**Kick-off: corded robotic pool cleaner**

A brand that sells pool equipment online wants a corded, tracked robot that cleans the floor, walls and waterline of private pools. Its customers have pools up to 12 × 6 m and 4 m deep. They want to drop it in, leave it and lift it out clean. We plan for 20,000 a year at a middle price: cost counts on every piece, but a leak costs more than we save.

**Cleaning**
- Cover such a pool in one run of three hours.
- Move at least 15 m³/h of water, against 0.05 bar as the filter fills.
- Hold grit down to 0.15 mm, and 1 kg of wet debris.
- The owner empties it at the poolside with wet hands and no tools, and no dirt falls back into the pool.

**Power and safety**
- It gets 24 V from a bought supply, 3 m from the edge at the middle of a long side, and takes at most 150 W running.
- Motors and electronics are protected to IP68 at full depth.
- A 12 mm test finger must not reach the pump's moving parts, even with everything open that the owner can open.

**Handling**
- At most 12 kg with its cable. Lifted out full of water, it pulls 200 N on whatever the owner holds.
- In the water, no more than 550 mm square in plan and 520 mm high, cable apart.
- It lives in chlorinated water up to 35 °C and in full sun.
- It travels by parcel, fully assembled, and must survive drops in its carton. Worn brushes must be replaceable with a screwdriver, so that they don't bring the whole robot back.

We are an appliance maker with our own assembly and test hall. Our suppliers mould, cast, press, machine, extrude and weld, work in rubber and foam, and build electronics.

## Design

**What the pool asks for**

The floor is 72 m² and the walls, 36 m round and 4 m deep, add 144 m². The robot needs a wide brush and a steady pace. It must also stay on a vertical wall, so its weight in water must be small and something must press it on. Out of the water the problem reverses: a flooded body pulls 200 N on the grip.

**Let the body flood, seal only a box**

A sealed hull seems simplest. But a tub of 325 × 239 × 61.5 mm displaces 4.8 litres, against 2.2 litres for a box just big enough for the motors. Most of the extra lift would have to be cancelled with ballast, and the joint to keep tight would be 1.1 m long instead of 0.7 m. So the body floods, and one box of glass-filled PBT holds both motors and the board. Its cover closes on a continuous nitrile gasket with ten screws.

Each shaft leaves through two lip seals with grease between them. They are rated for 0.5 bar, and 4 m of water is 0.4 bar.

Foam blocks bring the weight in water to an estimated 0.3 kg. The gearmotor lies at the left, so a stainless weight of about 0.47 kg sits in the right track bay, and a foam block lies under the gearmotor. That is dead mass, the price of the layout below.

**One travel motor or two**

Two gearmotors would steer like a tank. Running current is 4.2 A for the pump and 1.7 A for travel, 142 W at 24 V. A second motor of that size makes 182 W, over the limit. Two smaller ones would fit, but still need a second pair of seals and a second bridge.

I take one. It drives the left track, the rollers carry the torque across, and the right track follows. Steering is then indirect: two soft fins on the left corners catch the wall and swing the robot round, and a handle set askew pulls it sideways along the waterline. Coverage depends on this and needs pool trials.

**Torque from gearmotor to wall**

The gearmotor gives 3.6 N m at 55 rpm, 7.2 N m at peak. The pulleys have 16 and 20 teeth, so the rollers turn at 44 rpm. On climbing rings 91.2 mm across, that is 0.21 m/s.

Climbing takes 2.9 N for the weight and about 2 N of drag: 4.9 N × 45.6 mm × 16/20 = 0.18 N m at the motor. The rest is reserve for bending the brush fins, track friction and seals, which only a test will show.

A stainless hexagon pin, 8 mm across flats, joins motor and pulley. At 7.2 N m it sees 74 MPa in torsion (7200 / 97 mm³). It fills the whole acetal hub, so the flats bear 8 MPa at 3.6 N m.

The track is EPDM without cords, moulded about 15 mm shorter than its path and stretched on, which saves a tensioner. A shroud in the side plate stands 1 mm over the lugs at the centre pulley, so the 3 mm teeth cannot ride out.

**Staying on the wall**

The pump blows straight out of the top and so pushes the robot on to the surface. At 17 m³/h through the 67 mm duct, the jet gives ρQ²/A = 1000 × 0.00472² / 0.0035 = 6.4 N. Without the foam block under the middle of the box, the robot would weigh 0.65 kg in water, as much as the jet presses, and from the jet alone the rings would need a friction coefficient of about 1 to hold and 1.3 to climb. Wet foam can't be counted on for 1.3. The block has 0.43 litre and lifts 0.36 kg, so climbing with empty filters needs (2.9 + 2) / 6.4 = 0.8. Suction under the floor helps by an amount I can't state. The rings are therefore open-cell PVA foam, and this is the first thing to test.

The block sits on the centre line, so the robot stays level. But it lies low, and takes about 0.3 N m from the estimated 2.7 N m that right a robot lying on its side.

Two floats high in the handle keep the robot the right way up. They draw out by 30 mm, and each handle end sits in one of four notches, 72 mm end to end.

**Pump and heat**

The four-bladed impeller is 64 mm across with a 52 mm lead. At 2800 rpm without slip it would move 52 mm × 46.7/s × 3060 mm² = 27 m³/h, so 17 m³/h allows for a good third of slip. The estimated 0.22 N m is all that the motor gives: wound for 24 V it would have 0.25 N m, but for the 21.5 V that reach it 0.25 × 21.5 / 24 = 0.22.

The motor loses about 25 W. Gap filler leads it into both long walls of the box at about 0.65 W/K, so the can runs some 38 K above the water. In 35 °C water that is 73 °C. Class F allows the windings 155 °C, but their rise over the can must be measured, and so must the gearmotor, which loses up to 16 W without filler.

The grille's largest openings are 10 mm wide, and vanes under the duct leave about 10 mm. Both stop the test finger, the vanes even with lids and filters out.

**Dirt out through the top**

A filter in the underside gives a low body, but the owner must turn over a flooded machine. I put two cartridges under two top lids instead. Water enters each through a floor slot and a rubber flap, which falls shut when the cartridge is lifted. Each holds just over a litre between two pleated 100-micron panels, and the panels unclip for rinsing.

A blinded panel carries 260 × 177 mm × 0.005 MPa = 230 N, so six ribs stiffen it. The keys at a cartridge's ends differ in width, so it fits one way only.

**Materials and processes at 20,000 a year**

This volume pays for moulds, so nearly everything plastic is injection moulded, with draft, and walls mostly near 2.5 mm. ASA goes where the sun reaches, ABS into the tub, acetal into most parts that rub or snap, polypropylene into the filters. Hinge pins, screws and drive pin are 316 or A4 stainless for the chlorine.

Where a section is constant I avoid a mould: the roller tube is extruded PVC, the rings are sawn from foam tube, and the flaps are cut from sheet.

The brush mat hooks into a dovetail in the tube, without glue. To change it, take off the side plates with a screwdriver, then the tracks, unclip the roller and slip off the rings.

**Cable and electronics**

The longest route is 3 m to the edge, 8.5 m to a far corner and 4 m down: 15.5 m. I take 18 m of floating cable, 2 × 1.5 mm², with one swivel. Its 0.43 ohm drops 2.5 V at 5.9 A, so a 24 V supply leaves the robot 21.5 V. Both motors are wound for that. Wound for 24 V, they would need 26.5 V from the supply and take 26.5 × 5.9 = 156 W there, over the limit.

The cable enters through a 30 mm hole that passes the finished plug. A horseshoe clip under the frame takes the pull, and a slack loop runs on to the sealed socket. The board has a 10 A inlet fuse, a shunt for each motor and a different header for each lead.

**Order of assembly**

1. Build the box with seals, motors, filler and board, and pressure-test it at 0.5 bar before anything hides it. Then put on the impeller.
2. Lay the two foam blocks that go under the box into the chassis, screw the box in above them, then add the guards and the top frame with its handle.
3. Fit grille and cable, then drive pin, weight, pulleys, foam blocks and holders.
4. Snap in the rollers, stretch on the tracks and screw on the side plates.
5. Drop in the filters and hang the lids.

Service runs the other way; tracks and rollers come off without opening the box.

**Check against the brief**

The model below still lacks the filter lips; they must be in it before it is released.

- Coverage in three hours: to be tested. A 314 mm brush at 0.21 m/s sweeps 590 m² in 2.5 hours, against 216 m², but the path is not controlled closely.
- Walls and waterline: to be tested, for the grip above, and with laden filters too. A kilo of wet sand still weighs about 0.5 kg in water, and climbing then needs (2.9 + 4.9 + 2) / 6.4 = 1.5, so the robot can't be counted on to climb full of sand. At only 15 m³/h the jet falls to 5 N, and even with empty filters climbing needs 1. This stays open: more foam would float the empty robot, so a narrower outlet or a stronger pump must press harder, worked out within the 150 W.
- 15 m³/h at 0.05 bar: to be tested; estimate 17.
- Grit of 0.15 mm: missed. The mesh is 0.1 mm, but the panels and the cartridge's foot fit without seals, and round the intake up to 0.3 mm stays open, so grit can pass beside them. Both joints need a soft lip. Its section and squeeze have to be worked out and tried, since the clasps and the lid must still shut against it by hand. 1 kg of debris: met for wet sand, about half a litre against 2 litres in the filters; loose leaves must be tried.
- Emptying without tools or spilt dirt: flaps and latches are there for it; to be tested.
- 24 V, 150 W: to be tested; estimate 24 × 5.9 = 142 W at the supply, with the loss in the cable. The pump motor gives just what the impeller is estimated to take, with nothing to spare, so flow and power must be measured together as the filter fills. Starts and stalls draw up to 9.3 A for seconds, close to the 10 A of swivel and connector.
- IP68 at 4 m: to be tested on every box.
- Test finger: met, with openings of about 10 mm against 12 mm, as long as the grille stays screwed on.
- 12 kg with the cable: met by estimate, at 10.2 kg, or 11.2 kg if the 18 m of cable, about 1 kg, aren't in it; both must be weighed together.
- Size in the water: met. About 485 mm wide with the floats drawn out, 430 mm long, 466 mm high, against 550 mm square and 520 mm.
- 200 N lift: to be tested; I estimate 15 MPa in the handle. Owners will also haul on the cable, so its strain relief and clip need the same pull.
- Chlorine, 35 °C and sun: materials chosen for it, but acetal and nitrile resist chlorine least, and their grades must be proved by soaking; to be tested.
- Cable reach: met, 18 m against 15.5 m.
- Brush change with a screwdriver: met for the tool, as eight screws free the side plates; whether an owner can stretch the tracks off and on by hand must be tried.
- Carton drops: to be tested, once the carton is drawn. Middle price: not costed; that must be done before release.

design.py (build123d, millimetres) builds the pieces and their assembly, and ends with product, the parts list, where each made piece names the folder of its shop programs. Its other words: bodies: what moves as one, the first standing still; joins: how the copies of a body hold; joints: a tree, each at 0 in the pose drawn; after: joints that move first; holds_by: the pair that keeps a setting, or hand, or load; couples: gears, screws, belts and cables; rolls: how it runs on the floor; springs: their two ends; cables: drawn only; order: each copy with the way it comes from, and how far; show: about six seconds of the product at work; along: threaded on before the wire is fixed; beside: lies by the product; bends: pressed aside as the other moves; limbs: a latch, tab or flap that bends as part of its piece; yearly: how many are made in a year; spec: the ratings, loads, sizes and flows of such a product; turn: leaves its place by turning; drives: what moves each axis; tools: tool points with their payload. Part 1 of 3:

FILE: design.py
"""Corded, tracked robotic pool cleaner: one travel motor, one pump, two brush rollers, floats in the handle.
x runs along the rollers, y is the way of travel (front is -y), z is up."""
import math
from functools import cache

from build123d import *


# ---------------------------------------------------------------- sizes
WALL = 2.5
DRAFT = 0.7  # degrees
SLOPE = math.tan(math.radians(DRAFT))
SHUT_OFF = 4  # degrees, on edges where the halves of a mould shut on each other
LEAN = math.tan(math.radians(SHUT_OFF))
COVE, ROOT = WALL / 2, 0.8  # radii of inside corners: between walls, and at the roots of ribs and bosses
SEAM = 0.6  # between lids and frame
RUN = 0.4  # on the diameter of a wet plain bearing
BIG_SCREW, SMALL_SCREW, BOARD_SCREW = 4.2, 3.5, 2.9  # thread-forming, A4
PILOT, CLEAR, BOSS = 0.8, 1.1, 2.2  # holes and bosses, in screw diameters

# rollers
ROLLER_Y, ROLLER_Z = 167, 40.5
TUBE_D, TUBE_WALL, TUBE_HALF = 50, 2.5, 158
KEYS, KEY_W, KEY_H = 4, 2, 2  # ribs inside the tube
DETENT_X, DETENT_D, DETENT_H = 143, 6, 0.7  # holes in the tube that the pulleys snap into
MAT_STRETCH = 0.008  # the mat is this much shorter than the way round the tube; its lips carry the torque
SLOT_MOUTH, SLOT_W, SLOT_FLOOR, SLOT_WALL, MAT_GAP = 6.6, 9.6, 21, 1.8, 2  # a dovetail slot in the tube takes both edges of the mat
FLOOD_D, FLOOD_R = 7, 16  # holes in pulleys and bushes that let the tubes fill
MAT_WALL, FIN_H, FIN_T, FIN_ROWS, FIN_PHASE = 2, 18, 1.7, 12, 0.18
BLADES, BLADE_PITCH, BLADE_GAP, CROSS_FIN_W = 9, 26.6, 1.2, 6
RING_D, RING_BORE, RING_X, RING_W, RING_STRETCH = 90, 76, 120, 25, 0.5  # fitted, a ring is 91.2 across and runs 1.7 clear of the guard
LIFT = RING_D / 2 - ROLLER_Z  # heights count from the lugs; new rings and fins stand out below them, and give in use
DRUM_D, SPIGOT_L, AXLE_D, AXLE_END = 67, 20, 12, 197
BUSH_D, BUSH_FLANGE_D, BUSH_X, BUSH_FLANGE_T = 17, 64, 191, 1.5
HOLDER_X, HOLDER_T, HOLDER_W, HOLDER_FOOT, HOLDER_POSTS = 193, 3, 26, 173, (90, 109)

# tracks and their wheels
TRACK_X, TRACK_W, BELT_T, TOOTH_H, LUG_H, LUG_W = 169.5, 21, 3.2, 3, 6.5, 8
ROLLER_TEETH, DRIVE_TEETH, TOOTH_PITCH = 20, 16, 10.4
TRACK_STRETCH = 1.4  # drawn free, this far into each wheel: 15 mm short, twice its moulding tolerance, and stretched on
SHROUD_GAP, SHROUD_ANGLE = 1, 55  # over the lugs on the centre pulley, so that no tooth can ride out
DRIVE_Z, HUB_D, HUB_IN, HUB_OUT, COLLAR_X = 132, 15, 158, 201, 167.5
GUIDE_Y, GUIDE_Z, GUIDE_D, POST_D, POST_END = 64.5, 118, 45, 9.5, 193.5
PIN_AF, PIN_X, PIN_L, PIN_CHAMFER, PIN_PLAY = 8, 139, 62, 1, 0.05  # through the whole hub: 8 MPa on its flats at 3.6 N m
BLOCK_Y, BLOCK_SIZE, BLOCK_X, BLOCK_PEG_D = 56, 44, (164, 192), 18

# chassis
WALL_X, TUB_Y, FLOOR_Z, SPLIT_Z, SHELF_X = 162.5, 119.5, 16.5, 78, 190.5
RUNNER_H, PIP_D = 2.7, 7
FLANGE_Z, FLANGE_Y, FLANGE_X = 85, 137, 149
SILL_SCREW_X, SILL_SCREW_Y = (-100, 0, 100), 130
DOWEL_X, DOWEL_D, DOWEL_TOP = 60, 5, 92  # locate the guards and the top frame on the chassis, each by one round hole and one slot
SLOT_PLAY, REAR_PLAY, SILL_HOLE = 1.2, 2, 4.4  # for the scatter of the mouldings: a slot's extra length, the extra room of the rear sill's sockets, the holes of the sill screws
FILTER_Y, FILTER_Z = 86, 23
FORK_HALF, FORK_Z, FORK_TOP, FORK_FLARE, FORK_RAMP = 21, 45, 60, 9, 11  # lead a cartridge to its seat
INTAKE_X, INTAKE_L, INTAKE_W, DECK_L, DECK_W, DECK_H, NOZZLE_Z = -52, 130, 16, 144, 32, 19, 29
FLAP_T, FLAP_SCREWS, FLAP_SCREW_Y, BAR_W, BAR_T = 1, (-50, 0, 50), -10.5, 9, 1
DRAIN_X, DRAIN_Y, DRAIN_D, DRAIN_STEM = 85, 76, 68, 5
PILLAR_X, PILLAR_Y, SPIGOT_D, SPIGOT_H = 144, 24, 8, 2
# The gearmotor lies at the left. A weight in the right track bay and a float under the gearmotor level the robot; with the float in the middle it weighs 0.3 kg in water
WEIGHT_D, WEIGHT_L, WEIGHT_Z, WEIGHT_X, CUP_X = 50, 30, 48.5, 163, 176
TRIM_X, TRIM_W = (-158, -62), 80
MIDDLE_L, MIDDLE_W = 96, 70
FLOOR_RIB_X, FLOOR_RIB_Y, FLOOR_RIB_T, FLOOR_RIB_H = (-100, -35, 35, 100), 46, 1.8, 7

# top frame
DOME_Z, DOME_R = 262, 600
FRAME_SIDE = [(WALL_X, SPLIT_Z), (161, 194, 40), (126, 266)]
LID_EDGE = [(45, 275), (45, 238, 8), (54.5, 226, 12), (58, 200, 60), (59.5, 165, 7), (85, 163.6, 3), (111, 128, 70), (122, 86, 14), (133, 76)]
SILL = [(115.5, 87.5), (151.8, 87.5), (152, 91), (133, 102), (115.3, 102.2)]
SILL_X, SILL_WALL, SHELF_Y = 149, 3.5, 118
HINGE_Y, HINGE_Z, HINGE_PIN_D, HINGE_PIN_L, HINGE_X, EAR_T, KNUCKLE_D, KNUCKLE_END = 157, 95.5, 3, 24, 111, 9, 7.5, 146
DUCT_D, DUCT_Z, GRILLE_D, GRILLE_Z, GRILLE_SCREW_X, GRILLE_EAR = 66, 213, 72, 259, -45, 5
CONE_TOP_R, CONE_R, CONE_Z, CONE_LIP_Z = 46, 58, 244, 236
SCOOP_WALL_X, SCOOP_WALL_Y, SCOOP_WALL_Z = 62.5, 44.7, 241
RELIEF_X, RELIEF_Z, RELIEF_FOOT = 64, 258, 36
RELIEF_HOLE, RELIEF_SEAT, RELIEF_ROOT, RELIEF_COLLAR, RELIEF_KEY = 30, 9, 20, 5, (16.4, 4)  # the hole passes the plug
CLIP_D, CLIP_T, CLIP_THROAT, CLIP_REACH = 40, 3, 19, 9
PIVOT_Z, STUB_D, STUB_PIN_D, NOTCH_W, NOTCH_PITCH, NOTCH_X = 204, 20, 9.5, 12.6, 24, 150
BRACKET_Y, BRACKET_TOP, BRACKET_BACK, SLOT_Y, RAIL_X, RAIL_Z = 53, 232.5, 140.5, 50, 134.2, 186
BUTTON_Y, BUTTON_Z, BUTTON_TOP, BUTTON_X, ROOF_X, LATCH_TRAVEL = 16, 227, 237, 161.5, 147, 10
WINDOW_Y, WINDOW_Z, WINDOW = 21, 180, 5.5
LATCH_X, LATCH_Y, RACK_X, RACK_Z, RACK_TOP = 137.5, 46, 149.5, 195.5, 208.5
LEG_Y, LEG_W, LEG_Z, KEEPER_TOP, FINGER_X = 38, 12, 167, 230, 150  # the keeper guides the latch by its legs and its neck
SPRING_X, SPRING_D, SPRING_WIRE, SPRING_Z, SPRING_FREE, SPRING_COILS = 144, 11, 0.9, 172.5, 33, 7

# lids: z, front at the middle, corner x and y, side x, y where the corner facet starts
LID_ROWS = [(68, 130, 157, 125, 162, 92), (88, 153, 156, 147, 162, 104), (104, 171, 155, 164, 162, 112), (122, 181, 155, 167, 162, 115),
            (145, 181, 154, 158, 162, 112), (170, 172, 152, 143, 161.5, 101), (192, 163, 149, 129, 159.5, 90), (216, 151, 143, 114, 151, 80),
            (240, 137, 134, 97, 140.5, 68), (266, 120, 122, 77, 127.5, 54)]
LID_WALL, JAW, BAND, BROW_R = 2.7, 1.3, 1.1, 6
LID_FOOT = [(139, 76, 4), (154, 98.5), (200, 98.5)]
LID_NOTCH_X, LID_NOTCH_Z = 119, 102
SMILE = [(0, 146, 190), (100, 161, 90), (149, 191)]
BAND_TOP = [(52, 179), (104, 195), (150, 190)]
SCOOP_Z, SCOOP_FALL, SCOOP_BACK, SCOOP_FRONT = 246, 5, 46, 72
PAD_X, PAD_Y, PAD_TOP, TAB_Y, TAB_X, TAB_Z, LEAF_Z = 20, (60, 84), 244.5, 126, 10, 224, 232.5
HOOK_Y, HOOK_Z, HOOK_W, RAMP_L, RAMP_ANGLE = CONE_R - WALL - 0.6, CONE_LIP_Z + 2.2, 12, 20, 56  # the ramp meets the lip at 21 degrees to the lid's arc

# side plates: half outlines of the rim and of the flat face
PLATE_X, RIM_X, HOOD_X, HOOD_Z = 204, 193, 164, 97
PLATE_RIM = [(201, 11, 30), (201, 69, 26), (111, 77, 34), (97, 143, 28), (0, 181, 45)]
PLATE_FACE = [(181, 32, 9), (181, 54, 11), (85, 60, 36), (77, 131, 14), (0, 158, 20)]
PLATE_SCREW_Y, RECESS_D, LOW_SEAT, HIGH_SEAT = 127.5, 10, 199.5, 196
PLATE_SLOTS, PLATE_SLOT_W = (-104, -35, 35, 104), 14
FIN_STEMS, STEM_D, STEM_BARB = [(173, 23), (186, 31)], 7, 1.8  # y and z, at the foot and the head of a fin
FIN_FOOT = [(194, -164), (201, -164), (203.5, -184), (201, -197), (194, -197)]
FIN_HEAD = [(194, -176), (206, -176), (207, -190), (203, -204), (194, -205)]
FIN_ROOT, FIN_LOW, FIN_TOP, FIN_KNEE, FIN_BLADE_T = (198, -193), 17, 37, 15, 2.4
FIN_BLADES = [(-48, 28, 9), (-14, 24, 3)]  # heading, reach and height of each tip
GUARD = [(117.5, 87.5), (152.5, 87.5), (172, 92), (192, 92)]
GUARD_X, GUARD_T, GUARD_NECK = 165, 2.5, 159.5

# handle, about its own pivot: the right end lies in the last notch, the left end in the second
HANDLE_Y = NOTCH_PITCH / 2
HANDLE_YAW = math.degrees(math.atan(NOTCH_PITCH / NOTCH_X))
ARM_W, ARM_IN, ARM_SEAM, ARM_LOW, ARM_OUT, ARM_STEP, ARM_SCREW_Z = 32, 171, 185, 196, 203, (62, 76), 162
CRADLE = [(0, 175, 20), (17, 177, 10), (84, 232, 24), (63, 253)]
FLOAT = [(12, 185, 8), (73, 234, 13), (46, 251, 30), (0, 258, 80)]
MOUTH = [(53, 240), (63, 258)]
NOSE = [(38, 235, 5), (55, 248), (63, 265)]
GRIP = [(0, 175.6, 14), (14, 177.6, 7), (14, 208, 7), (0, 211, 14)]
CRADLE_X, RIDGE, FLOAT_JOINT, FLOAT_END, FLOAT_WALL, FLOAT_TRAVEL = 66, 2.5, 189, 205, 2, 30
GUSSET_TOP, GUSSET_KNEE, GUSSET_END = 214, (88, 189.5, 30), 118  # gussets lead the grip's side walls into the keels of a cradle, and run out in a radius
CATCH_X, CATCH_W, CATCH_Z, CATCH_T, TONGUE_W, BEAD_X, BEAD_H, TOOTH_X = 146, 28, 179.5, 1.5, 21, 153, 2.6, 181
BEAD_FLANK, CLICK_W = 38, 5.6  # degrees, and the width of a click stop
VENT, VENT_X, VENT_Y = 3, (105, 165), 12  # let the air out of a float
CAP_HOLE_D, CAP_HOLE_Z = 2, 224
GATE_Z, GATE_POCKET_W, GATE_POCKET_H = 233, 8, 0.8  # in a cap's shoulder, for the vestige of the float's gate
PIVOT_TIP, PIVOT_SHOULDER, PIVOT_SEAT, SHANK_D, SHANK_FLAT = 142.8, 154, 170.5, 11.2, 4.6  # the stub reaches 6 under the roof of its slot with the handle square

# motor unit
BOX_X, BOX_Y, BOX_Z, BOX_TOP, BOX_WALL, BOX_FLANGE, BOX_FLANGE_T, BOX_BOSS_H = 133, 39, 92, 196, 4, 11, 4, 10.2
BOX_SCREWS = [(x, y) for x in (-120, -60, 0, 60, 120) for y in (-45, 45)]
COVER_T, GROOVE_W, GROOVE_H, GASKET_W, GASKET_LINE = 4, 3.4, 2.4, 2.2, 2
GEAR_X, GEAR_FLANGE, GEAR_BOLTS, GEAR_PAD_X, GEAR_SHAFT_D, GEAR_SHAFT_END, GEAR_L = -127, 60, 23, -132, 12, -155, 90
GEAR_SCREW, GEAR_PAD_W, GEAR_PILOT_D, GEAR_PILOT_L, WASHER_D, WASHER_T = 5, 13, 20, 6, 12, 2
PUMP_Z, PUMP_D, PUMP_L, PUMP_SHAFT_D, PUMP_TIP_D, PUMP_SHAFT_END = 184, 62, 84, 8, 7, 231
FILLER_W, FILLER_Z = 44, (116, 180)
PUMP_SCREWS = [(x, y) for x in (-29, 29) for y in (-23, 23)]
SEAL_OD, SEAL_W, SEAL_DEPTH = 22, 7, 14.5  # ISO 6194 lip seals, two on each shaft, with grease between them
IMPELLER_D, IMPELLER_Z, IMPELLER_H, IMPELLER_HUB, IMPELLER_BLADES, FLAT = 64, 217, 17, 14, 4, 2.8
BLADE_H, BLADE_LEAD = 10.5, 52  # left-handed; about 17 m3/h against 0.06 bar at 2800 rpm and 0.22 N m
IMPELLER_SWEEP = [(r, math.tau * r * BLADE_H / BLADE_LEAD) for r in (5, IMPELLER_D / 2 + 0.5)]  # radius, and the width of a blade there
VANES, VANE_R, VANE_T = 18, (32.5, 37.2), 1.8
BOARD_X, BOARD_L, BOARD_W, BOARD_Z, BOARD_T, BOARD_R, BOARD_INSET = 85, 80, 62, 96, 1.6, 3, 4.5
BOARD_HOLES = [(sx * (BOARD_L / 2 - BOARD_INSET), sy * (BOARD_W / 2 - BOARD_INSET)) for sx in (-1, 1) for sy in (-1, 1)]
TERMINALS = {"supply": (-21, 0, 3.96), "pump": (-33, -16, 5), "travel": (-33.5, 16, 3)}  # place and pitch of the board's headers: JST VH, JST NV and Molex Micro-Fit
SOCKET_X, SOCKET_THREAD, SOCKET_TAIL, SOCKET_POLE, ELBOW_Z, ELBOW_L = 114, 16, 15, 2.5, 21, 17
EGG_D, EGG_L, PLUG_D, CABLE_END_Z = 42, 54, 26, 240
CABLE_D, RELIEF_RISE, RELIEF_BEND, RELIEF_ANGLE, RELIEF_TIP, RELIEF_TURN = 9, 5, 30, 50, 16, 45

# filters
FILTER_X, FILTER_H, FILTER_LEAN, FILTER_FOOT = 135, 186, 3, 25.5
FILTER_KEYS = [(-1, 4.6), (1, 8.6)]  # the end, and half the width of its key
PANEL_T, PANEL_RIM, PANEL_BORDER, PANEL_BAR, PLEAT_PITCH, MESH_T = 2.5, 7, 8, 5, 3, 0.6
RIBS, RIB_PITCH, RIB_T, RIB_OUT = 6, 36, 2.4, 8  # a blinded panel bears 0.05 bar, 230 N, at 13 MPa
TOE_X, TOE_W, TOE_DEPTH, TOE_SLOT = (-90, 0, 90), 14, 4.5, 3  # at the foot of a panel
CLASP_X, CLASP_ROOT, CLASP_W, CLASP_HEAD, CLASP_T, BARB_H = (-92, 68), 8.6, 10.4, 20, 1.6, 2  # at its top; those of the two panels pass each other
WEB_T, WEB_TOP, WEB_SIDE = 2.2, 14, 8
GRIP_H, HORN_X, HORN_H = 14, 30, 32

ADD, CUT, KEEP = Mode.ADD, Mode.SUBTRACT, Mode.INTERSECT
XY, YZ, XZ = Plane.XY, Plane.YZ, Plane.XZ  # XZ looks toward -y


# ---------------------------------------------------------------- outlines and moulded features
def mirrored(half):
    """A closed outline from its right half, listed from the bottom up; a corner is (u, v) or (u, v, radius)."""
    return [*half, *[(-p[0], *p[1:]) for p in reversed(half) if p[0]]]


def front(points):
    """The same corners at the front of the robot."""
    return [(-p[0], *p[1:]) for p in points]


def rect(u0, u1, v0, v1, r=0):
    return [(u0, v0, r), (u1, v0, r), (u1, v1, r), (u0, v1, r)]


def pad(u, v, w, h, r=0):
    return rect(u - w / 2, u + w / 2, v - h / 2, v + h / 2, r)


def disc(d, u=0, v=0):
    return [(u, v, d / 2)]


def slot(u, v, d, along=0, across=0):
    """A round hole of d, drawn out by so much along u or across it."""
    return pad(u, v, d + along, d + across, d / 2 - 0.1)


def polar(r, degrees):
    return r * math.cos(math.radians(degrees)), r * math.sin(math.radians(degrees))


def turned(points, degrees):
    c, s = polar(1, degrees)
    return [(p[0] * c - p[1] * s, p[0] * s + p[1] * c, *p[2:]) for p in points]


def hexagon(across_flats):
    return [polar(across_flats / math.sqrt(3), 60 * k) for k in range(6)]


def outline(corners, inset=0):
    """The face within these corners, rounded by their radii and set in by inset."""
    if len(corners) == 1:
        u, v, r = corners[0]
        return Face(Wire.make_circle(r - inset, Plane((u, v, 0))))
    points = [Vector(p[0], p[1]) for p in corners]
    if sum(a.cross(b).Z for a, b in zip(points, points[1:] + points[:1])) < 0:
        return outline(corners[::-1], inset)
    ends, arcs = [], []
    for k, (p, corner) in enumerate(zip(points, corners)):
        before, after = (p - points[k - 1]).normalized(), (points[(k + 1) % len(points)] - p).normalized()
        turn = math.atan2(before.cross(after).Z, before.dot(after))
        inward = Vector(0, 0, 1).cross(before + after).normalized()
        p += inward * (inset / math.cos(turn / 2))
        if len(corner) > 2 and corner[2]:
            r = math.copysign(max(corner[2] - math.copysign(1, turn) * inset, 0.3), turn)
            reach = r * math.tan(turn / 2)
            ends.append((p - before * reach, p + after * reach))
            arcs.append([Edge.make_three_point_arc(ends[-1][0], p + inward * (r / math.cos(turn / 2) - r), ends[-1][1])])
        else:
            ends.append((p, p))
            arcs.append([])
    return Face(Wire([e for k, arc in enumerate(arcs) for e in (Edge.make_line(ends[k - 1][1], ends[k][0]), *arc)]))


def lofted(plane, levels, ruled=True):
    """A solid through levels of (height over the plane, corners, inset)."""
    return Solid.make_loft([(plane.offset(h) * outline(corners, inset)).outer_wire() for h, corners, inset in levels], ruled)


def prism(plane, corners, start, end, inset=0, draft=DRAFT):
    """An outline drawn out from start to end, narrowing by the draft as it goes."""
    if not draft:
        return Solid.extrude(plane.offset(start) * outline(corners, inset), plane.z_dir * (end - start))
    return lofted(plane, [(start, corners, inset), (end, corners, inset + abs(end - start) * math.tan(math.radians(draft)))])


def drafted(plane, outlines, start, end, mode=ADD, inset=0, draft=DRAFT):
    """Feature: walls, ribs, bosses or pockets with draft, widest at start."""
    add([prism(plane, corners, start, end, inset, draft) for corners in outlines], mode=mode)


def straight(plane, outlines, start, end, mode=ADD, inset=0):
    """Feature: the same without draft."""
    drafted(plane, outlines, start, end, mode, inset, 0)


def parted(plane, corners, half, inset=0, draft=DRAFT):
    """An outline drawn out to both sides of its parting plane, with draft both ways."""
    edge = inset + half * math.tan(math.radians(draft))
    return lofted(plane, [(-half, corners, edge), (0, corners, inset), (half, corners, edge)])


def bosses(plane, places, screw, mouth, root):
    """Feature: screw bosses, from their mouths back to the wall they stand on."""
    drafted(plane, [disc(BOSS * screw, *p) for p in places], mouth, root, draft=-DRAFT)


def pilots(plane, places, screw, mouth, floor):
    """Feature: cored holes for thread-forming screws."""
    drafted(plane, [disc(PILOT * screw, *p) for p in places], mouth, floor, CUT, draft=0.5)


def inside_corners(builder, select=Select.LAST):
    """The sharp inside corners that the last feature left."""
    sides, found = {}, ShapeList()
    for face in builder.faces():
        for edge in face.edges():
            sides.setdefault(edge, []).append((face, edge))
    for edge in builder.edges(select):
        (face, border), (other, _) = sides[edge][0], sides[edge][-1]
        at = border.position_at(0.5)
        if face.normal_at(at).cross(other.normal_at(at)).dot(border.tangent_at(0.5)) < -0.5:
            found.append(edge)
    return found


def spun(corners, axis=Axis.Z, mode=ADD):
    """Feature: a turned form from corners of (radius, place along the axis)."""
    plane = XZ if axis == Axis.Z else Plane((0, 0, 0), x_dir=(0, 1, 0), z_dir=(0, 0, -1))
    revolve(plane * outline(corners), axis, mode=mode)


def both_sides(shape):
    return [shape, shape.mirror(YZ)]


def both_ends(shape):
    return [shape, shape.rotate(Axis.Z, 180)]


def dome(inset=0):
    """The crown that frame and lids share."""
    return Solid.make_sphere(DOME_R - inset).rotate(Axis.X, 90).translate((0, 0, DOME_Z - DOME_R))


# ---------------------------------------------------------------- body
def lid_skin(inset=0):
    """The front, corner facets and sides of a lid, before the crown is cut."""
    levels = []
    for z, nose, corner_x, corner_y, side_x, facet_y in LID_ROWS:
        rise = (nose - corner_y) / 0.6
        lean = math.atan(rise / corner_x)
        half = [(0, -corner_y - rise, 0.8 * corner_x / math.sin(lean)), (corner_x, -corner_y, 11), (side_x - 1.2, -facet_y, 40), (side_x, -20)]
        levels.append((z, mirrored(half), inset * (1.3 if z < 110 else 1.1)))
    return lofted(XY, levels, ruled=False)


def scoop(inset=0):
    """The hollow in a lid's top that leads the hand to the latch."""
    def section(half, floor):
        return mirrored([(half, floor, 6), (half + 30, floor + 26)])
    return lofted(XZ, [(15, section(SCOOP_BACK - 7, SCOOP_Z + 1), -inset), (160, section(SCOOP_FRONT, SCOOP_Z - SCOOP_FALL), -inset)])


def outlet_cone(inset=0, bottom=CONE_LIP_Z):
    """The bulge of the frame round the pump outlet, with the lip that the lid latches catch."""
    side = [(0, bottom), (CONE_R - inset + 0.15, bottom), (CONE_R - inset, CONE_Z - 0.4 * inset), (CONE_TOP_R - 1.4 * inset - 2, DOME_Z + 2), (0, DOME_Z + 2)]
    return Solid.revolve(XZ * outline(side), 360, Axis.Z)


def make_lid():
    with BuildPart() as lid:
        add(lid_skin())
        add(dome(), mode=KEEP)
        fillet(lid.faces().filter_by(GeomType.SPHERE).edges().filter_by(lambda e: e.center().Y < -25), BROW_R)
        # the smile: a sunk band over a raised jaw
        add(prism(XZ, mirrored([(150, 140), *BAND_TOP[::-1]]), 100, 200, draft=0) - lid_skin(BAND), mode=CUT)
        add(lid_skin(-JAW) & prism(XZ, mirrored([(170, 72), (170, 156), *SMILE[::-1]]), 30, 200, draft=0))
        add(scoop(), mode=CUT)
        add((lid_skin(LID_WALL) & dome(LID_WALL)) - scoop(WALL), mode=CUT)
        # free edges
        straight(YZ, [front([*LID_EDGE[:-1], (*LID_EDGE[-1], 4), *LID_FOOT, (200, 275)])], -170, 170, KEEP)
        fillet(inside_corners(lid, Select.ALL).filter_by_position(Axis.Z, TAB_Z, DOME_Z), COVE)
        drafted(XZ, [mirrored([(LID_NOTCH_X + 6, 94), (LID_NOTCH_X - 2, LID_NOTCH_Z, 4)])], 200, 140, CUT, draft=-DRAFT)
        drafted(XZ, [rect(-SILL_X - SEAM, SILL_X + SEAM, 60, LID_FOOT[1][1])], 100, 200, CUT, draft=-0.5)
        add(outlet_cone(-SEAM, 230), mode=CUT)
        drafted(XY, [rect(-PAD_X - SEAM, PAD_X + SEAM, -PAD_Y[1] - SEAM, -40, 5)], 236, 252, CUT, draft=0)
        # shelf that closes on the sill from side to side, and bosses for the latch
        lip = lofted(XZ, [(SHELF_Y, rect(-165, 165, 102.5, 104), 0), (180, rect(-165, 165, 101.85, 104.8), 0)])
        studs = [prism(XZ, disc(BOSS * SMALL_SCREW, x, TAB_Z), TAB_Y, 150, draft=-DRAFT) for x in (-TAB_X, TAB_X)]
        add([shape & lid_skin(LID_WALL / 2) for shape in (lip, *studs)])
        fillet(inside_corners(lid).filter_by(lambda edge: edge.center().Z > LID_NOTCH_Z + 2), COVE)
        pilots(XZ, [(x, TAB_Z) for x in (-TAB_X, TAB_X)], SMALL_SCREW, TAB_Y, TAB_Y + 13)
        # hinge knuckles
        r = KNUCKLE_D / 2
        knuckle = front([(HINGE_Y - r, HINGE_Z - r, r - 0.1), (HINGE_Y + r, HINGE_Z - r, r - 0.1), (HINGE_Y + r, 103), (HINGE_Y, 103), (HINGE_Y, HINGE_Z + r + 0.2), (HINGE_Y - r, HINGE_Z + r, r - 0.3)])
        add(both_sides(prism(YZ, knuckle, HINGE_X + EAR_T + RUN, KNUCKLE_END, draft=0)))
        add(both_sides(prism(YZ, disc(HINGE_PIN_D + 0.5, -HINGE_Y, HINGE_Z), 165, HINGE_X, draft=0.2)), mode=CUT)
    return lid.part


def hook_ramp(way, under=0):
    """The (y, z) so far down the ramp of a lid latch, and so far under its face."""
    c, s = polar(1, RAMP_ANGLE)
    return 0.8 - HOOK_Y + way * c - under * s, HOOK_Z - way * s - under * c


def make_lid_latch():
    """A leaf screwed inside the lid. The frame's lip bends it down by its ramp as the lid shuts, and a finger on the pad does to open it."""
    key = mirrored([(PAD_X, -PAD_Y[1], 4.5), (PAD_X, 4 - PAD_Y[0], 2.5), (0, -PAD_Y[0] - 0.5, 40)])  # its back follows the cone
    knee = hook_ramp((HOOK_Z - LEAF_Z - WALL * polar(1, RAMP_ANGLE)[0]) / polar(1, RAMP_ANGLE)[1], WALL)
    hook = [(-HOOK_Y, LEAF_Z), (-HOOK_Y, LEAF_Z + WALL), (0.1 - HOOK_Y, HOOK_Z), hook_ramp(0), (*hook_ramp(RAMP_L), 1), (*hook_ramp(RAMP_L, WALL), 1), knee]
    with BuildPart() as latch:
        straight(XY, [rect(-PAD_X, PAD_X, -TAB_Y, -PAD_Y[1] + 6), rect(-HOOK_W / 2, HOOK_W / 2, -PAD_Y[0] - 2, -HOOK_Y)], LEAF_Z, LEAF_Z + WALL)
        drafted(XY, [key], LEAF_Z, PAD_TOP)
        drafted(XY, [key], LEAF_Z, PAD_TOP - 2, CUT, inset=2)
        fillet(inside_corners(latch).filter_by_position(Axis.Z, PAD_TOP - 3, PAD_TOP), 1)
        drafted(XY, [disc(2.4, x, -y) for x in (-12, -6, 0, 6, 12) for y in (66, 72, 78)], PAD_TOP, PAD_TOP + 0.6, draft=30)
        straight(YZ, [hook], -HOOK_W / 2, HOOK_W / 2)
        tab = front([(TAB_Y, TAB_Z - 5), (TAB_Y - WALL + 0.1, TAB_Z - 5), (TAB_Y - WALL - 0.1, LEAF_Z, COVE), (TAB_Y - 2 * WALL, LEAF_Z), (TAB_Y, LEAF_Z + 1)])
        add(prism(YZ, tab, -PAD_X, PAD_X, draft=0) & prism(XY, pad(0, -TAB_Y, 2 * PAD_X, 20), LEAF_Z, TAB_Z - 5))
        straight(XZ, [disc(CLEAR * SMALL_SCREW, x, TAB_Z) for x in (-TAB_X, TAB_X)], TAB_Y - 4, TAB_Y + 1, CUT)
    return latch.part


def frame_skin(inset=0, bottom=SPLIT_Z):
    """Side walls and crown of the top frame, before the lids' openings are cut."""
    with BuildPart() as skin:
        straight(XZ, [mirrored([(WALL_X + 0.3, SPLIT_Z - 23), *FRAME_SIDE[1:]])], -140, 140, inset=inset)
        add(dome(inset), mode=KEEP)
        split(bisect_by=XY.offset(bottom))
    return skin.part


def frame_edge(bottom=60):
    """The frame between the two lids, seen from the side."""
    return mirrored([(LID_EDGE[-1][0], bottom), (*LID_EDGE[-1], 2), *LID_EDGE[-2::-1]])


def side_plane(inset=0):
    """All that lies inside the lower side walls, carried on upward."""
    (x0, z0), (x1, z1) = (WALL_X + 0.3, SPLIT_Z - 23), FRAME_SIDE[1][:2]
    return prism(XZ, mirrored([(x0, z0), (x0 + (x1 - x0) * 1.5, z0 + (z1 - z0) * 1.5)]), -140, 140, inset, 0)


def bracket_room():
    """The shaft behind a handle slot, in which the latch slides."""
    return prism(XY, rect(RAIL_X, 170, -BRACKET_Y + WALL - 0.3, BRACKET_Y - WALL + 0.3), 165, PIVOT_Z + (STUB_D + SEAM) / 2, draft=0.5) & side_plane(WALL)


def bracket_openings():
    """The slot of the handle, and the two windows that the keeper snaps into."""
    return [pad(0, PIVOT_Z, 2 * SLOT_Y, STUB_D + SEAM, STUB_D / 2), *[pad(y, WINDOW_Z, WINDOW, WINDOW) for y in (-WINDOW_Y, WINDOW_Y)]]


def locators(d):
    """A round hole and a slot for the two front dowels."""
    return [disc(d, -DOWEL_X, -SILL_SCREW_Y), slot(DOWEL_X, -SILL_SCREW_Y, d, along=SLOT_PLAY)]


def scoop_wall_half(z):
    """Half the width of the wall behind a lid's scoop, whose ends lean."""
    return SCOOP_WALL_X - (DOME_Z - z) * LEAN


def make_top_frame():
    ceiling = PIVOT_Z + (STUB_D + SEAM) / 2
    with BuildPart() as frame:
        add(frame_skin())
        add(frame_skin(WALL, 70), mode=CUT)
        fillet(inside_corners(frame), COVE)
        straight(YZ, [frame_edge()], -170, 170, KEEP, inset=SEAM)
        # outlet: the wall behind each scoop, the cone and the pump duct
        rows = ((SCOOP_WALL_Z, SCOOP_WALL_Y, 42.5), (DOME_Z, SCOOP_WALL_Y - 0.25, 41.5))
        add(both_ends(lofted(XY, [(z, rect(-scoop_wall_half(z), scoop_wall_half(z), -outer, -inner), 0) for z, outer, inner in rows]) & dome(1)))
        fillet(inside_corners(frame).filter_by(lambda edge: edge.length > SCOOP_WALL_X and abs(edge.center().Y) < 43), COVE)
        add(both_ends(outlet_cone() & dome() & prism(XY, rect(-60, 60, 43.3, 70), 230, 270, draft=-1)))
        add(outlet_cone(WALL, 230) & dome(WALL), mode=CUT)
        duct, collar = DUCT_D / 2 + WALL + 0.75, GRILLE_D / 2 + 2.75
        spun([(0, DUCT_Z), (duct - (GRILLE_Z - DUCT_Z) * SLOPE, DUCT_Z), (duct - WALL * SLOPE, GRILLE_Z - WALL, COVE), (collar - 3 * SLOPE, GRILLE_Z - WALL), (collar, GRILLE_Z + 0.5), (0, GRILLE_Z + 0.5)])
        drafted(XY, [disc(DUCT_D + 1.2)], GRILLE_Z + 5, DUCT_Z - 1, CUT, draft=0.5)
        seat = GRILLE_Z - GRILLE_EAR
        drafted(XY, [[(GRILLE_SCREW_X - 8.5, -8.5, 6), (-DUCT_D / 2 - 1, -8.5), (-DUCT_D / 2 - 1, 8.5), (GRILLE_SCREW_X - 8.5, 8.5, 6)]], GRILLE_Z - 0.5, seat - WALL)
        bosses(XY, [(GRILLE_SCREW_X, 0)], SMALL_SCREW, seat - 12, seat - 2)
        drafted(XY, [disc(GRILLE_D + 1)], GRILLE_Z, GRILLE_Z + 4, CUT, draft=-3)
        drafted(XY, [rect(GRILLE_SCREW_X - 6.3, 0, -6.3, 6.3, 5)], seat, GRILLE_Z + 4, CUT, draft=-2)
        pilots(XY, [(GRILLE_SCREW_X, 0)], SMALL_SCREW, seat, seat - 12)
        # seat of the strain relief
        add(prism(XY, disc(RELIEF_FOOT + 8, RELIEF_X), DOME_Z, RELIEF_Z - 4, draft=2) & dome(1))
        drafted(XY, [disc(RELIEF_FOOT + 2.8, RELIEF_X)], RELIEF_Z - 3.5, RELIEF_Z, draft=3)
        drafted(XY, [disc(RELIEF_FOOT + 1, RELIEF_X)], RELIEF_Z - 3.5, RELIEF_Z - RELIEF_SEAT, draft=2)
        drafted(XY, [disc(RELIEF_FOOT + 3, RELIEF_X)], RELIEF_Z, RELIEF_Z + 4, CUT, draft=-3)
        keyway = [(RELIEF_X + u, v) for u, v, _ in turned(rect(0, RELIEF_KEY[0] + 0.2, -RELIEF_KEY[1] / 2 - 0.2, RELIEF_KEY[1] / 2 + 0.2), RELIEF_TURN)]
        drafted(XY, [disc(RELIEF_HOLE, RELIEF_X), keyway], RELIEF_Z, RELIEF_Z - RELIEF_SEAT, CUT, draft=0.5)
        # sills with hinge ears and screw bosses
        with BuildPart(mode=Mode.PRIVATE) as sill:
            straight(YZ, [front(SILL)], -SILL_X, SILL_X)
            straight(XZ, [mirrored([(SILL_X, SILL[0][1]), (SILL_X - 0.2, 103)])], 110, 160, KEEP)
            add(prism(YZ, front([(115, 80), (152.2, 80), *SILL[2:]]), -SILL_X, SILL_X, SILL_WALL, 0) & prism(XY, rect(-SILL_X, SILL_X, -160, -110), 87, 102, SILL_WALL), mode=CUT)
            fillet(inside_corners(sill), COVE)
            places = [(x, -SILL_SCREW_Y) for x in SILL_SCREW_X]
            bosses(XY, places, SMALL_SCREW, SILL[0][1], 99)
            pilots(XY, places, SMALL_SCREW, SILL[0][1], 96.8)
            ties = prism(XY, rect(SILL_X - 2, WALL_X - 1.5, -119.2, -110), SILL[0][1], 96), prism(XY, rect(SILL_X - 2, WALL_X - 1.6, -SHELF_Y + 0.6, -110), 95, 103)
            add([s for tie in ties for s in both_sides(tie & prism(YZ, front(SILL), 0, WALL_X, draft=0))])
            r = KNUCKLE_D / 2
            ear = front([(HINGE_Y + r, HINGE_Z - r, r - 0.1), (HINGE_Y + r, HINGE_Z + r, r - 0.1), (HINGE_Y - r + 2, HINGE_Z + r, 3), (147, 92), (150.5, 89.5), (153, HINGE_Z - r)])
            add(both_sides(prism(YZ, ear, HINGE_X - 1.5, HINGE_X + EAR_T, draft=0)))
            add(both_sides(prism(YZ, disc(HINGE_PIN_D, -HINGE_Y, HINGE_Z), HINGE_X, SILL_X, draft=0)), mode=CUT)  # ISO 8745: only the grooves grip
            add(both_sides(prism(YZ, disc(HINGE_PIN_D - 1, -HINGE_Y, HINGE_Z), HINGE_X - 2, HINGE_X, draft=0)), mode=CUT)  # for a punch
        add(both_ends(sill.part))
        sockets = locators(DOWEL_D + 0.1) + [disc(DOWEL_D + REAR_PLAY, x, SILL_SCREW_Y) for x in (-DOWEL_X, DOWEL_X)]
        drafted(XY, sockets, SILL[0][1], 99, inset=-1.5, draft=-DRAFT)
        drafted(XY, sockets, SILL[0][1], 96.8, CUT, draft=0.5)
        add(both_sides(prism(YZ, rect(-118, 118, SPLIT_Z + 0.1, SPLIT_Z + 16, 2), WALL_X - 1, WALL_X + 1.4, draft=2)))  # stiffens the rim
        # handle brackets
        shape = mirrored([(BRACKET_Y, RAIL_Z), (BRACKET_Y, BRACKET_TOP, 11)])
        bracket = prism(YZ, shape, BRACKET_BACK - 4, 163, draft=0.6) & side_plane()
        within = frame_skin(WALL / 2) + (prism(XY, pad(0, 0, 340, 120), RAIL_Z, 250, draft=0) - prism(YZ, frame_edge(), 120, 170, SEAM + 0.1, 0))
        add(both_sides(bracket - (within & prism(XY, rect(120, BRACKET_BACK + 0.3, -60, 60), RAIL_Z - 1, 250))))
        add(both_sides(prism(YZ, pad(0, BUTTON_TOP - 4, 2 * BUTTON_Y + 7, 13, 3), 130, 159, draft=0.5) - frame_skin(WALL)))
        rails = prism(XY, rect(RAIL_X - 2, 170, -BRACKET_Y - 0.1, BRACKET_Y + 0.1), RAIL_Z, 250, draft=-0.6) & frame_skin(1) & prism(YZ, frame_edge(), 120, 170, SEAM, 0)
        add(both_sides(rails - prism(XY, rect(120, 170, -LATCH_Y - 1.4, LATCH_Y + 1.4), RAIL_Z - 1, 250, draft=0.5)))
        add(both_sides(bracket_room()), mode=CUT)
        behind = prism(XY, rect(RAIL_X + 0.5, BRACKET_BACK - 0.1, 3 - BRACKET_Y, BRACKET_Y - 3), ceiling - 1, 250, draft=0.6)
        add(both_sides(behind & frame_skin(WALL + 0.1) & prism(YZ, frame_edge(), 120, 170, SEAM + WALL, 0)), mode=CUT)
        add(both_sides(prism(XY, rect(RAIL_X, BRACKET_BACK, -BUTTON_Y - 0.8, BUTTON_Y + 0.8), 210, BUTTON_TOP, draft=0.5)), mode=CUT)
        add([s for corners in bracket_openings() for s in both_sides(prism(YZ, corners, 157, 165, draft=0))], mode=CUT)
        add(both_sides(prism(YZ, rect(-BUTTON_Y - 0.4, BUTTON_Y + 0.4, BUTTON_Z - LATCH_TRAVEL, BUTTON_TOP), BRACKET_BACK + WALL, 165, draft=0)), mode=CUT)
        add(both_sides(prism(YZ, rect(-BUTTON_Y - 0.4, BUTTON_Y + 0.4, BUTTON_Z - LATCH_TRAVEL, BUTTON_TOP), RAIL_X - 1.2, ROOF_X, draft=0)), mode=CUT)
        add(both_sides(prism(XY, rect(ROOF_X, 165, -BUTTON_Y - 0.4, BUTTON_Y + 0.4), BUTTON_TOP - 1, 245, draft=0)), mode=CUT)
        for k in range(5):  # ribbed pockets beside the button
            y, top = BUTTON_Y + 3 + 6.4 * k, BRACKET_TOP - 2.2 - (0, 0, 0, 0.6, 4.5)[k]
            add([s for side in (-1, 1) for s in both_sides(prism(YZ, rect(side * y, side * (y + 4.8), ceiling + 2.2, top, 0.8), 163, BRACKET_BACK + WALL))], mode=CUT)
        # bearing collar of the centre pulley and posts of the guide wheels
        places = [(y, GUIDE_Z) for y in (-GUIDE_Y, GUIDE_Y)]
        posts = prism(YZ, disc(HUB_D + 6.5, 0, DRIVE_Z), 160.5, COLLAR_X), *[prism(YZ, disc(POST_D, *p), 160.5, POST_END) for p in places]
        add([s for post in posts for s in both_sides(post)])
        fillet(inside_corners(frame), COVE)
        add([s for y, z in places for w, h in ((16, 2), (2, 16)) for s in both_sides(prism(YZ, pad(y, z, w, h), 160.5, COLLAR_X))])
        add(both_sides(prism(YZ, disc(HUB_D + RUN + 0.2, 0, DRIVE_Z), COLLAR_X, 158, draft=0.5)), mode=CUT)
        add([s for p in places for s in both_sides(prism(YZ, disc(PILOT * BIG_SCREW, *p), POST_END, 163, draft=0.5))], mode=CUT)
    return frame.part


def notched_rack():
    """The rack of a handle latch, seen from outside: four notches, open upward."""
    r, corners = NOTCH_W / 2, [(LATCH_Y, RACK_Z, 8), (LATCH_Y, RACK_TOP)]
    for y in (1.5 * NOTCH_PITCH, 0.5 * NOTCH_PITCH):
        corners += [(y + r + 0.5, RACK_TOP), (y + r, PIVOT_Z - r, r - 0.2), (y - r, PIVOT_Z - r, r - 0.2), (y - r - 0.5, RACK_TOP)]
    return mirrored(corners)


def make_handle_latch():
    button = rect(-BUTTON_Y, BUTTON_Y, BUTTON_Z, BUTTON_TOP, 1.5)
    with BuildPart() as latch:
        straight(YZ, [mirrored([(LATCH_Y, RACK_Z), (LATCH_Y, PIVOT_Z + 10), (BUTTON_Y, PIVOT_Z + 10), (BUTTON_Y, BUTTON_TOP - 2)])], LATCH_X, LATCH_X + WALL)
        straight(YZ, [rect(y - LEG_W / 2, y + LEG_W / 2, LEG_Z, RACK_Z + 4, 3) for y in (-LEG_Y, LEG_Y)], LATCH_X, LATCH_X + WALL)
        drafted(YZ, [notched_rack()], LATCH_X + WALL, RACK_X, draft=0.5)
        drafted(YZ, [button], LATCH_X, BUTTON_X, draft=0.5)
        fillet(latch.faces().sort_by(Axis.X)[-1].edges(), 1.2)
        drafted(YZ, [rect(2 - BUTTON_Y, BUTTON_Y - 2, BUTTON_Z + 2, BUTTON_TOP - 2, 1.4)], LATCH_X, BUTTON_X - 2, CUT, draft=0.5)
        fillet(inside_corners(latch), 1)
        drafted(YZ, [pad(y, (RACK_Z + RACK_TOP) / 2, 8.5, 8.5, 1) for y in (-NOTCH_PITCH, 0, NOTCH_PITCH)], LATCH_X, RACK_X - 2, CUT)
        fillet(inside_corners(latch), ROOT)
        straight(XY, [pad(SPRING_X, 0, SPRING_D - 2.6, 2)], RACK_Z + 0.5, RACK_Z - 4)  # centres the spring
    return latch.part


def make_latch_keeper():
    """Slides up behind the latch, carries its spring and snaps into the two windows."""
    wall_x, foot, half = 158.4, SPRING_Z - WALL, BRACKET_Y - WALL - 0.5
    with BuildPart() as keeper:
        straight(XY, [rect(RAIL_X + 0.3, wall_x, -BRACKET_Y, BRACKET_Y, 1)], foot, SPRING_Z)
        drafted(XY, [rect(BRACKET_BACK + 2.4, wall_x - 0.5, s * (half - 0.6), s * (BRACKET_Y - 0.2)) for s in (-1, 1)], SPRING_Z, RAIL_Z - 0.2)  # cheeks that stop under the rails
        drafted(XY, [rect(RAIL_X + 0.6, BRACKET_BACK + 3, s * (LATCH_Y + 0.2), s * (half - 0.1)) for s in (-1, 1)], SPRING_Z, PIVOT_Z + 9.9, draft=0.5)  # guide the latch
        back = mirrored([(half + 1, SPRING_Z), (half + 1, PIVOT_Z + 10), (BUTTON_Y - 1, PIVOT_Z + 10), (BUTTON_Y - 1.3, KEEPER_TOP, 2)])
        add(prism(XY, rect(RAIL_X + 0.3, LATCH_X - 0.1, -half, half), SPRING_Z, KEEPER_TOP, draft=0.5) & prism(YZ, back, RAIL_X, LATCH_X, draft=0))
        straight(XY, [rect(LATCH_X - 0.1, LATCH_X + WALL + 0.3, y - LEG_W / 2 - 0.3, y + LEG_W / 2 + 0.3) for y in (-LEG_Y, LEG_Y)], foot, SPRING_Z, CUT)
        drafted(XY, [pad(SPRING_X, 0, SPRING_D - 2.6, 2)], SPRING_Z, SPRING_Z + 5)
        low = WINDOW_Z - WINDOW / 2 + 0.1
        finger = [(FINGER_X - 4, SPRING_Z), (FINGER_X - 4, foot), (wall_x - 0.12, foot), (wall_x, low), (wall_x + 1.3, low), (wall_x + 1.25, low + 2), (wall_x - 0.1, low + 5.1), (wall_x - 1, low + 5.1), (wall_x - 1.3, SPRING_Z)]
        for y in (-WINDOW_Y, WINDOW_Y):
            straight(XY, [rect(FINGER_X, wall_x + 1, y - 3.7, y + 3.7)], foot, SPRING_Z, CUT)
            add(prism(XZ, finger, -y - 3, -y + 3, draft=0) & prism(XY, rect(RAIL_X, 165, y - 2.6, y + 2.6), foot, low + 6))
    return keeper.part


def make_latch_spring():
    with BuildPart() as spring:
        with BuildSketch():
            Circle(SPRING_D / 2)
            Circle(SPRING_D / 2 - SPRING_WIRE, mode=CUT)
        extrude(amount=RACK_Z - SPRING_Z)
    return spring.part


def make_outlet_grille():
    with BuildPart() as grille:
        spun([(DUCT_D / 2 - 1.6, -5), (DUCT_D / 2 + 0.2, -5), (DUCT_D / 2 + 0.35, 0), (GRILLE_D / 2, 0), (GRILLE_D / 2 - 0.2, 3, 1.2), (DUCT_D / 2 - 1.6, 3.6), (DUCT_D / 2 - 1.75, 0)])
        for r in (7, 20):
            spun([(r - 1, -3), (r + 1, -3), (r + 1.15, 0), (r + 1, 4), (r - 1, 4), (r - 1.15, 0)])
        straight(XY, [disc(13)], 1.5, 4)
        spoke = rect(7, DUCT_D / 2 - 1, -1.1, 1.1)
        add([lofted(XY, [(-3, turned(spoke, a), 0.1), (0, turned(spoke, a), 0), (3.5, turned(spoke, a), 0.1)]) for a in range(0, 360, 36)])
        drafted(XY, [rect(GRILLE_SCREW_X - 6, -DUCT_D / 2 + 1, -6, 6, 4.5)], 0, -GRILLE_EAR, draft=1)
        straight(XY, [disc(CLEAR * SMALL_SCREW, GRILLE_SCREW_X)], -GRILLE_EAR, 0, CUT)
        straight(XY, [disc(7.4, GRILLE_SCREW_X)], -1, 0, CUT)
    return grille.part


def relief_station(way):
    """The plane across the strain relief, so far along its bent middle line."""
    bent = math.radians(RELIEF_ANGLE) * RELIEF_BEND
    a, past = min(max(way - RELIEF_RISE, 0), bent) / RELIEF_BEND, max(way - RELIEF_RISE - bent, 0)
    along = Vector(math.sin(a), 0, math.cos(a))
    at = Vector(RELIEF_BEND * (1 - math.cos(a)), 0, min(way, RELIEF_RISE) + RELIEF_BEND * math.sin(a)) + along * past
    return Plane(at, x_dir=(math.cos(a), 0, -math.sin(a)), z_dir=along)


RELIEF_L = RELIEF_RISE + math.radians(RELIEF_ANGLE) * RELIEF_BEND + RELIEF_TIP


def relief_tube(d, start, end):
    """A round strand along the strain relief."""
    a, b, c = (relief_station(w).origin for w in (RELIEF_RISE, (RELIEF_RISE + RELIEF_L - RELIEF_TIP) / 2, RELIEF_L - RELIEF_TIP))
    path = Wire([Edge.make_line((0, 0, start), a), Edge.make_three_point_arc(a, b, c), Edge.make_line(c, relief_station(end).origin)])
    return Solid.sweep(XY.offset(start) * outline(disc(d)), path)

def make_strain_relief():
    with BuildPart() as relief:
        neck, groove = RELIEF_HOLE / 2, -RELIEF_SEAT - CLIP_T
        spun([(0, groove), (RELIEF_ROOT / 2, groove), (RELIEF_ROOT / 2, 0), (RELIEF_FOOT / 2, 0), (RELIEF_FOOT / 2, 3.5, 1.5), (0, 4)])
        # two lands and a key in the frame's hole, and the collar that the clip holds
        straight(XY, [disc(RELIEF_HOLE)], -2, 0)
        straight(XY, [disc(RELIEF_HOLE - 0.1)], -RELIEF_SEAT, 3 - RELIEF_SEAT)
        straight(XY, [rect(0, RELIEF_KEY[0], -RELIEF_KEY[1] / 2, RELIEF_KEY[1] / 2)], -RELIEF_SEAT, 0)
        spun([(0, groove - RELIEF_COLLAR), (neck - 2.5, groove - RELIEF_COLLAR), (neck - 0.5, groove - RELIEF_COLLAR + 2), (neck - 0.5, groove), (0, groove)])
        add(relief_tube(16, 2, RELIEF_L - 1))
        for way, d in ((8.5, 23), (16, 24), (23.5, 24), (31, 23)):
            straight(relief_station(way), [disc(d)], -2, 2)
        drafted(relief_station(RELIEF_L - 12), [disc(21)], 0, 12, draft=4)
        for way, side in ((12.2, -1), (19.8, 1), (27.2, -1)):  # windows that let it bend
            straight(relief_station(way), [rect(side * 2, side * 14, -14, 14)], -1.2, 1.2, CUT)
        add(relief_tube(CABLE_D, CABLE_END_Z - RELIEF_Z - 1, RELIEF_L + 2), mode=CUT)
    return relief.part


def make_cable_clip():
    """A horseshoe between the strain relief's collar and its seat, which takes the pull of the cable."""
    half = CLIP_THROAT / 2
    with BuildPart() as clip:
        straight(XY, [disc(CLIP_D)], 0, CLIP_T)
        straight(XY, [rect(-CLIP_D, CLIP_D, CLIP_REACH, CLIP_D)], 0, CLIP_T, CUT)
        straight(XY, [disc(RELIEF_ROOT + 0.2), mirrored([(half, 0), (half, CLIP_REACH - 4), (half + 2, CLIP_REACH + 1)])], 0, CLIP_T, CUT)
    return clip.part


def make_roller_guard():
    (back, low), knee, ridge, (nose, top) = GUARD
    with BuildPart() as guard:
        under = [(nose + 1.5, top - 7), (nose - 0.8, top - 7), (nose - 2.4, top - GUARD_T), (ridge[0], top - GUARD_T),
                 (knee[0] + 0.5, low - 1.5), (knee[0] - 4, low - GUARD_T), (back, low - GUARD_T)]  # eased over the roller
        straight(YZ, [front([(back, low), knee, ridge, (nose - 4, top), (nose - 3.5, top + 1, 0.6), (nose - 0.5, top + 1, 0.8), (nose + 0.2, top - 2.5), (nose + 1.2, top - 3), *under])], -GUARD_X, GUARD_X)
        straight(XY, [rect(s * FLANGE_X, s * 170, -GUARD_NECK, -110) for s in (-1, 1)], 80, 95, CUT)
        cheek = prism(YZ, front([(GUARD_NECK, low), (GUARD_NECK + 4, 78.5), (nose - 3, 78.5), (nose + 0.5, top - 6), (nose - 1, top - 1), (ridge[0], top - 1)]), GUARD_X - 3, GUARD_X, draft=0)
        add(both_sides(cheek & prism(XY, rect(GUARD_X - GUARD_T - 0.2, GUARD_X, -200, -150), top, 78)))
        straight(XY, [slot(x, -SILL_SCREW_Y, SILL_HOLE, across=SLOT_PLAY) for x in SILL_SCREW_X] + locators(DOWEL_D + 0.2), 80, 90, CUT)
    return guard.part


def plate_skin(wall=0, root=HOOD_X):
    """Hood, shoulder, bevel and face of a side plate; with a wall, the room inside it."""
    def between(upper, lower):
        shares = (lower, upper, upper, upper, upper)
        return mirrored([tuple(a + (b - a) * t for a, b in zip(p, q)) for p, q, t in zip(PLATE_RIM, PLATE_FACE, shares)])
    rim = between(0, 0)
    rows = [(root, rim, -4, 0), (HOOD_X + 3, rim, -1.6, 0), (RIM_X - 1.5, rim, -0.4, 0.3), (195, between(0.06, 0.2), 0, 0.6), (198, between(0.26, 0.47), 0, 0.85), (PLATE_X, between(1, 1), 0, 1)]
    return lofted(YZ, [(x - wall * share, corners, inset + wall * math.sqrt(1.08 - share * share)) for x, corners, inset, share in rows])


def plate_opening():
    """Where the track runs out under the hood."""
    back = HOOD_X - 24
    rise = (RIM_X - back) * LEAN
    return prism(XZ, [(RIM_X, -10), (RIM_X, HOOD_Z - 1, 6), (back, HOOD_Z - 1 + rise), (back, -10 - rise)], -260, 260, draft=0)


@cache
def make_side_plate():
    high, low = [(y, GUIDE_Z) for y in (-GUIDE_Y, GUIDE_Y)], [(y, ROLLER_Z) for y in (-PLATE_SCREW_Y, PLATE_SCREW_Y)]
    with BuildPart() as plate:
        add(plate_skin())
        add(plate_skin(WALL, HOOD_X - 1), mode=CUT)
        add(plate_opening(), mode=CUT)
        straight(YZ, [[(s * 152, 9), (s * 158, 16), (s * 210, 16), (s * 210, 9)] for s in (-1, 1)], RIM_X - 1, PLATE_X, CUT)
        for places, seat in ((high, HIGH_SEAT), (low, LOW_SEAT)):
            drafted(YZ, [disc(RECESS_D + 4, *p) for p in places], PLATE_X - 2, seat - WALL)
            fillet(inside_corners(plate), ROOT)
            drafted(YZ, [disc(RECESS_D, *p) for p in places], PLATE_X, seat, CUT, draft=2)
            straight(YZ, [disc(CLEAR * BIG_SCREW, *p) for p in places], seat - WALL, seat, CUT)
        # outer bearing of the centre pulley
        drafted(YZ, [disc(HUB_D + 4.5, 0, DRIVE_Z)], PLATE_X - 2, POST_END)
        fillet(inside_corners(plate), ROOT)
        drafted(YZ, [disc(HUB_D + 0.1, 0, DRIVE_Z)], POST_END, PLATE_X - WALL, CUT, draft=0.5)
        # shroud over the track, and the ring that keeps the trim weight in its cup
        r = DRIVE_PITCH_R + BELT_T / 2 + LUG_H + SHROUD_GAP
        band = prism(YZ, disc(2 * r + 3.2, 0, DRIVE_Z), TRACK_X + 2, PLATE_X, draft=-0.5) - prism(YZ, disc(2 * r + 0.5, 0, DRIVE_Z), TRACK_X + 2, PLATE_X, draft=0.5)
        y, z = polar(2 * r, 90 - SHROUD_ANGLE)
        add(band & prism(YZ, mirrored([(0, DRIVE_Z), (y, DRIVE_Z + z), (y, DRIVE_Z + 2 * r)]), PLATE_X, TRACK_X, draft=0.5) & plate_skin(WALL / 2))
        drafted(YZ, [disc(WEIGHT_D / 2, 0, WEIGHT_Z)], PLATE_X - 2, WEIGHT_X + WEIGHT_L + 0.1)
        fillet(inside_corners(plate), ROOT)
        drafted(YZ, [disc(WEIGHT_D / 2 - 3, 0, WEIGHT_Z)], WEIGHT_X + WEIGHT_L, PLATE_X - WALL, CUT)
        fillet(inside_corners(plate), ROOT)
        straight(YZ, [rect(y - PLATE_SLOT_W / 2, y + PLATE_SLOT_W / 2, FLOOR_Z - 0.3, FLOOR_Z + WALL + 0.3) for y in PLATE_SLOTS], RIM_X - 1, PLATE_X, CUT)
    return plate.part


def make_fin_plate():
    """The left side plate: the same moulding, drilled for the stems of the corner fins."""
    with BuildPart() as plate:
        add(make_side_plate())
        straight(YZ, [disc(STEM_D, s * y, z) for y, z in FIN_STEMS for s in (-1, 1)], RIM_X, PLATE_X, CUT)
    return plate.part


def fin_plane(heading):
    """The upright plane of one blade of a corner fin."""
    along = Vector(*polar(1, heading))
    return Plane((*FIN_ROOT, 0), x_dir=along, z_dir=along.cross(Vector(0, 0, 1)))


def make_corner_fin():
    """Catches the pool wall and swings the robot round; drawn for the front corner of a plate at +x."""
    with BuildPart() as fin:
        add(lofted(XY, [(FIN_LOW, FIN_FOOT, 0), (FIN_TOP, FIN_HEAD, 0)]))
        for heading, reach, tip in FIN_BLADES:
            straight(fin_plane(heading), [[(2, 18), (reach - 1, tip), (reach, tip + 1.5), (FIN_KNEE, FIN_TOP), (2, FIN_TOP)]], -FIN_BLADE_T / 2, FIN_BLADE_T / 2)
        add(plate_skin(), mode=CUT)
        for y, z in FIN_STEMS:  # each is pulled through the plate until its barb lies on the inside
            stem = disc(STEM_D - 0.05, -y, z)
            add(lofted(YZ, [(RIM_X, stem, 1), (RIM_X + 1, stem, 0.1), (PLATE_X - 1, stem, 0)]))
            barb = lofted(YZ, [(RIM_X + 0.2, stem, 0.9), (RIM_X + 2.4, stem, -STEM_BARB), (PLATE_X, stem, -STEM_BARB)]) & plate_skin(WALL + 0.05, HOOD_X - 1)
            add(barb.split(XY.offset(z)))
    return fin.part


def make_rear_corner_fin():
    with BuildPart() as fin:
        add(make_corner_fin().mirror(XZ))
    return fin.part


def nozzle(inset=0, bottom=FLOOR_Z + WALL):
    """The front intake, which the foot of a cartridge fits over."""
    return prism(XY, pad(INTAKE_X, -FILTER_Y, DECK_L - 2 * WALL + 0.4, DECK_W - 2 * WALL + 0.4, 2.4), bottom, NOZZLE_Z, inset, 2)


PILLARS = [(sx * PILLAR_X, sy * PILLAR_Y) for sx in (-1, 1) for sy in (-1, 1)]
PILLAR_TOP = BOX_Z - GROOVE_H - COVER_T


def floor_ribs():
    return [pad(0, y, 2 * WALL_X - 4, FLOOR_RIB_T) for y in (-FLOOR_RIB_Y, 0, FLOOR_RIB_Y)] + [pad(x, 0, FLOOR_RIB_T, 2 * FLOOR_RIB_Y) for x in FLOOR_RIB_X]


def flange_room():
    """All that lies between the leaning ends of the chassis' flanges."""
    return prism(XY, pad(0, 0, 2 * FLANGE_X, 4 * FLANGE_Y), SPLIT_Z, DOWEL_TOP + 2, draft=SHUT_OFF)
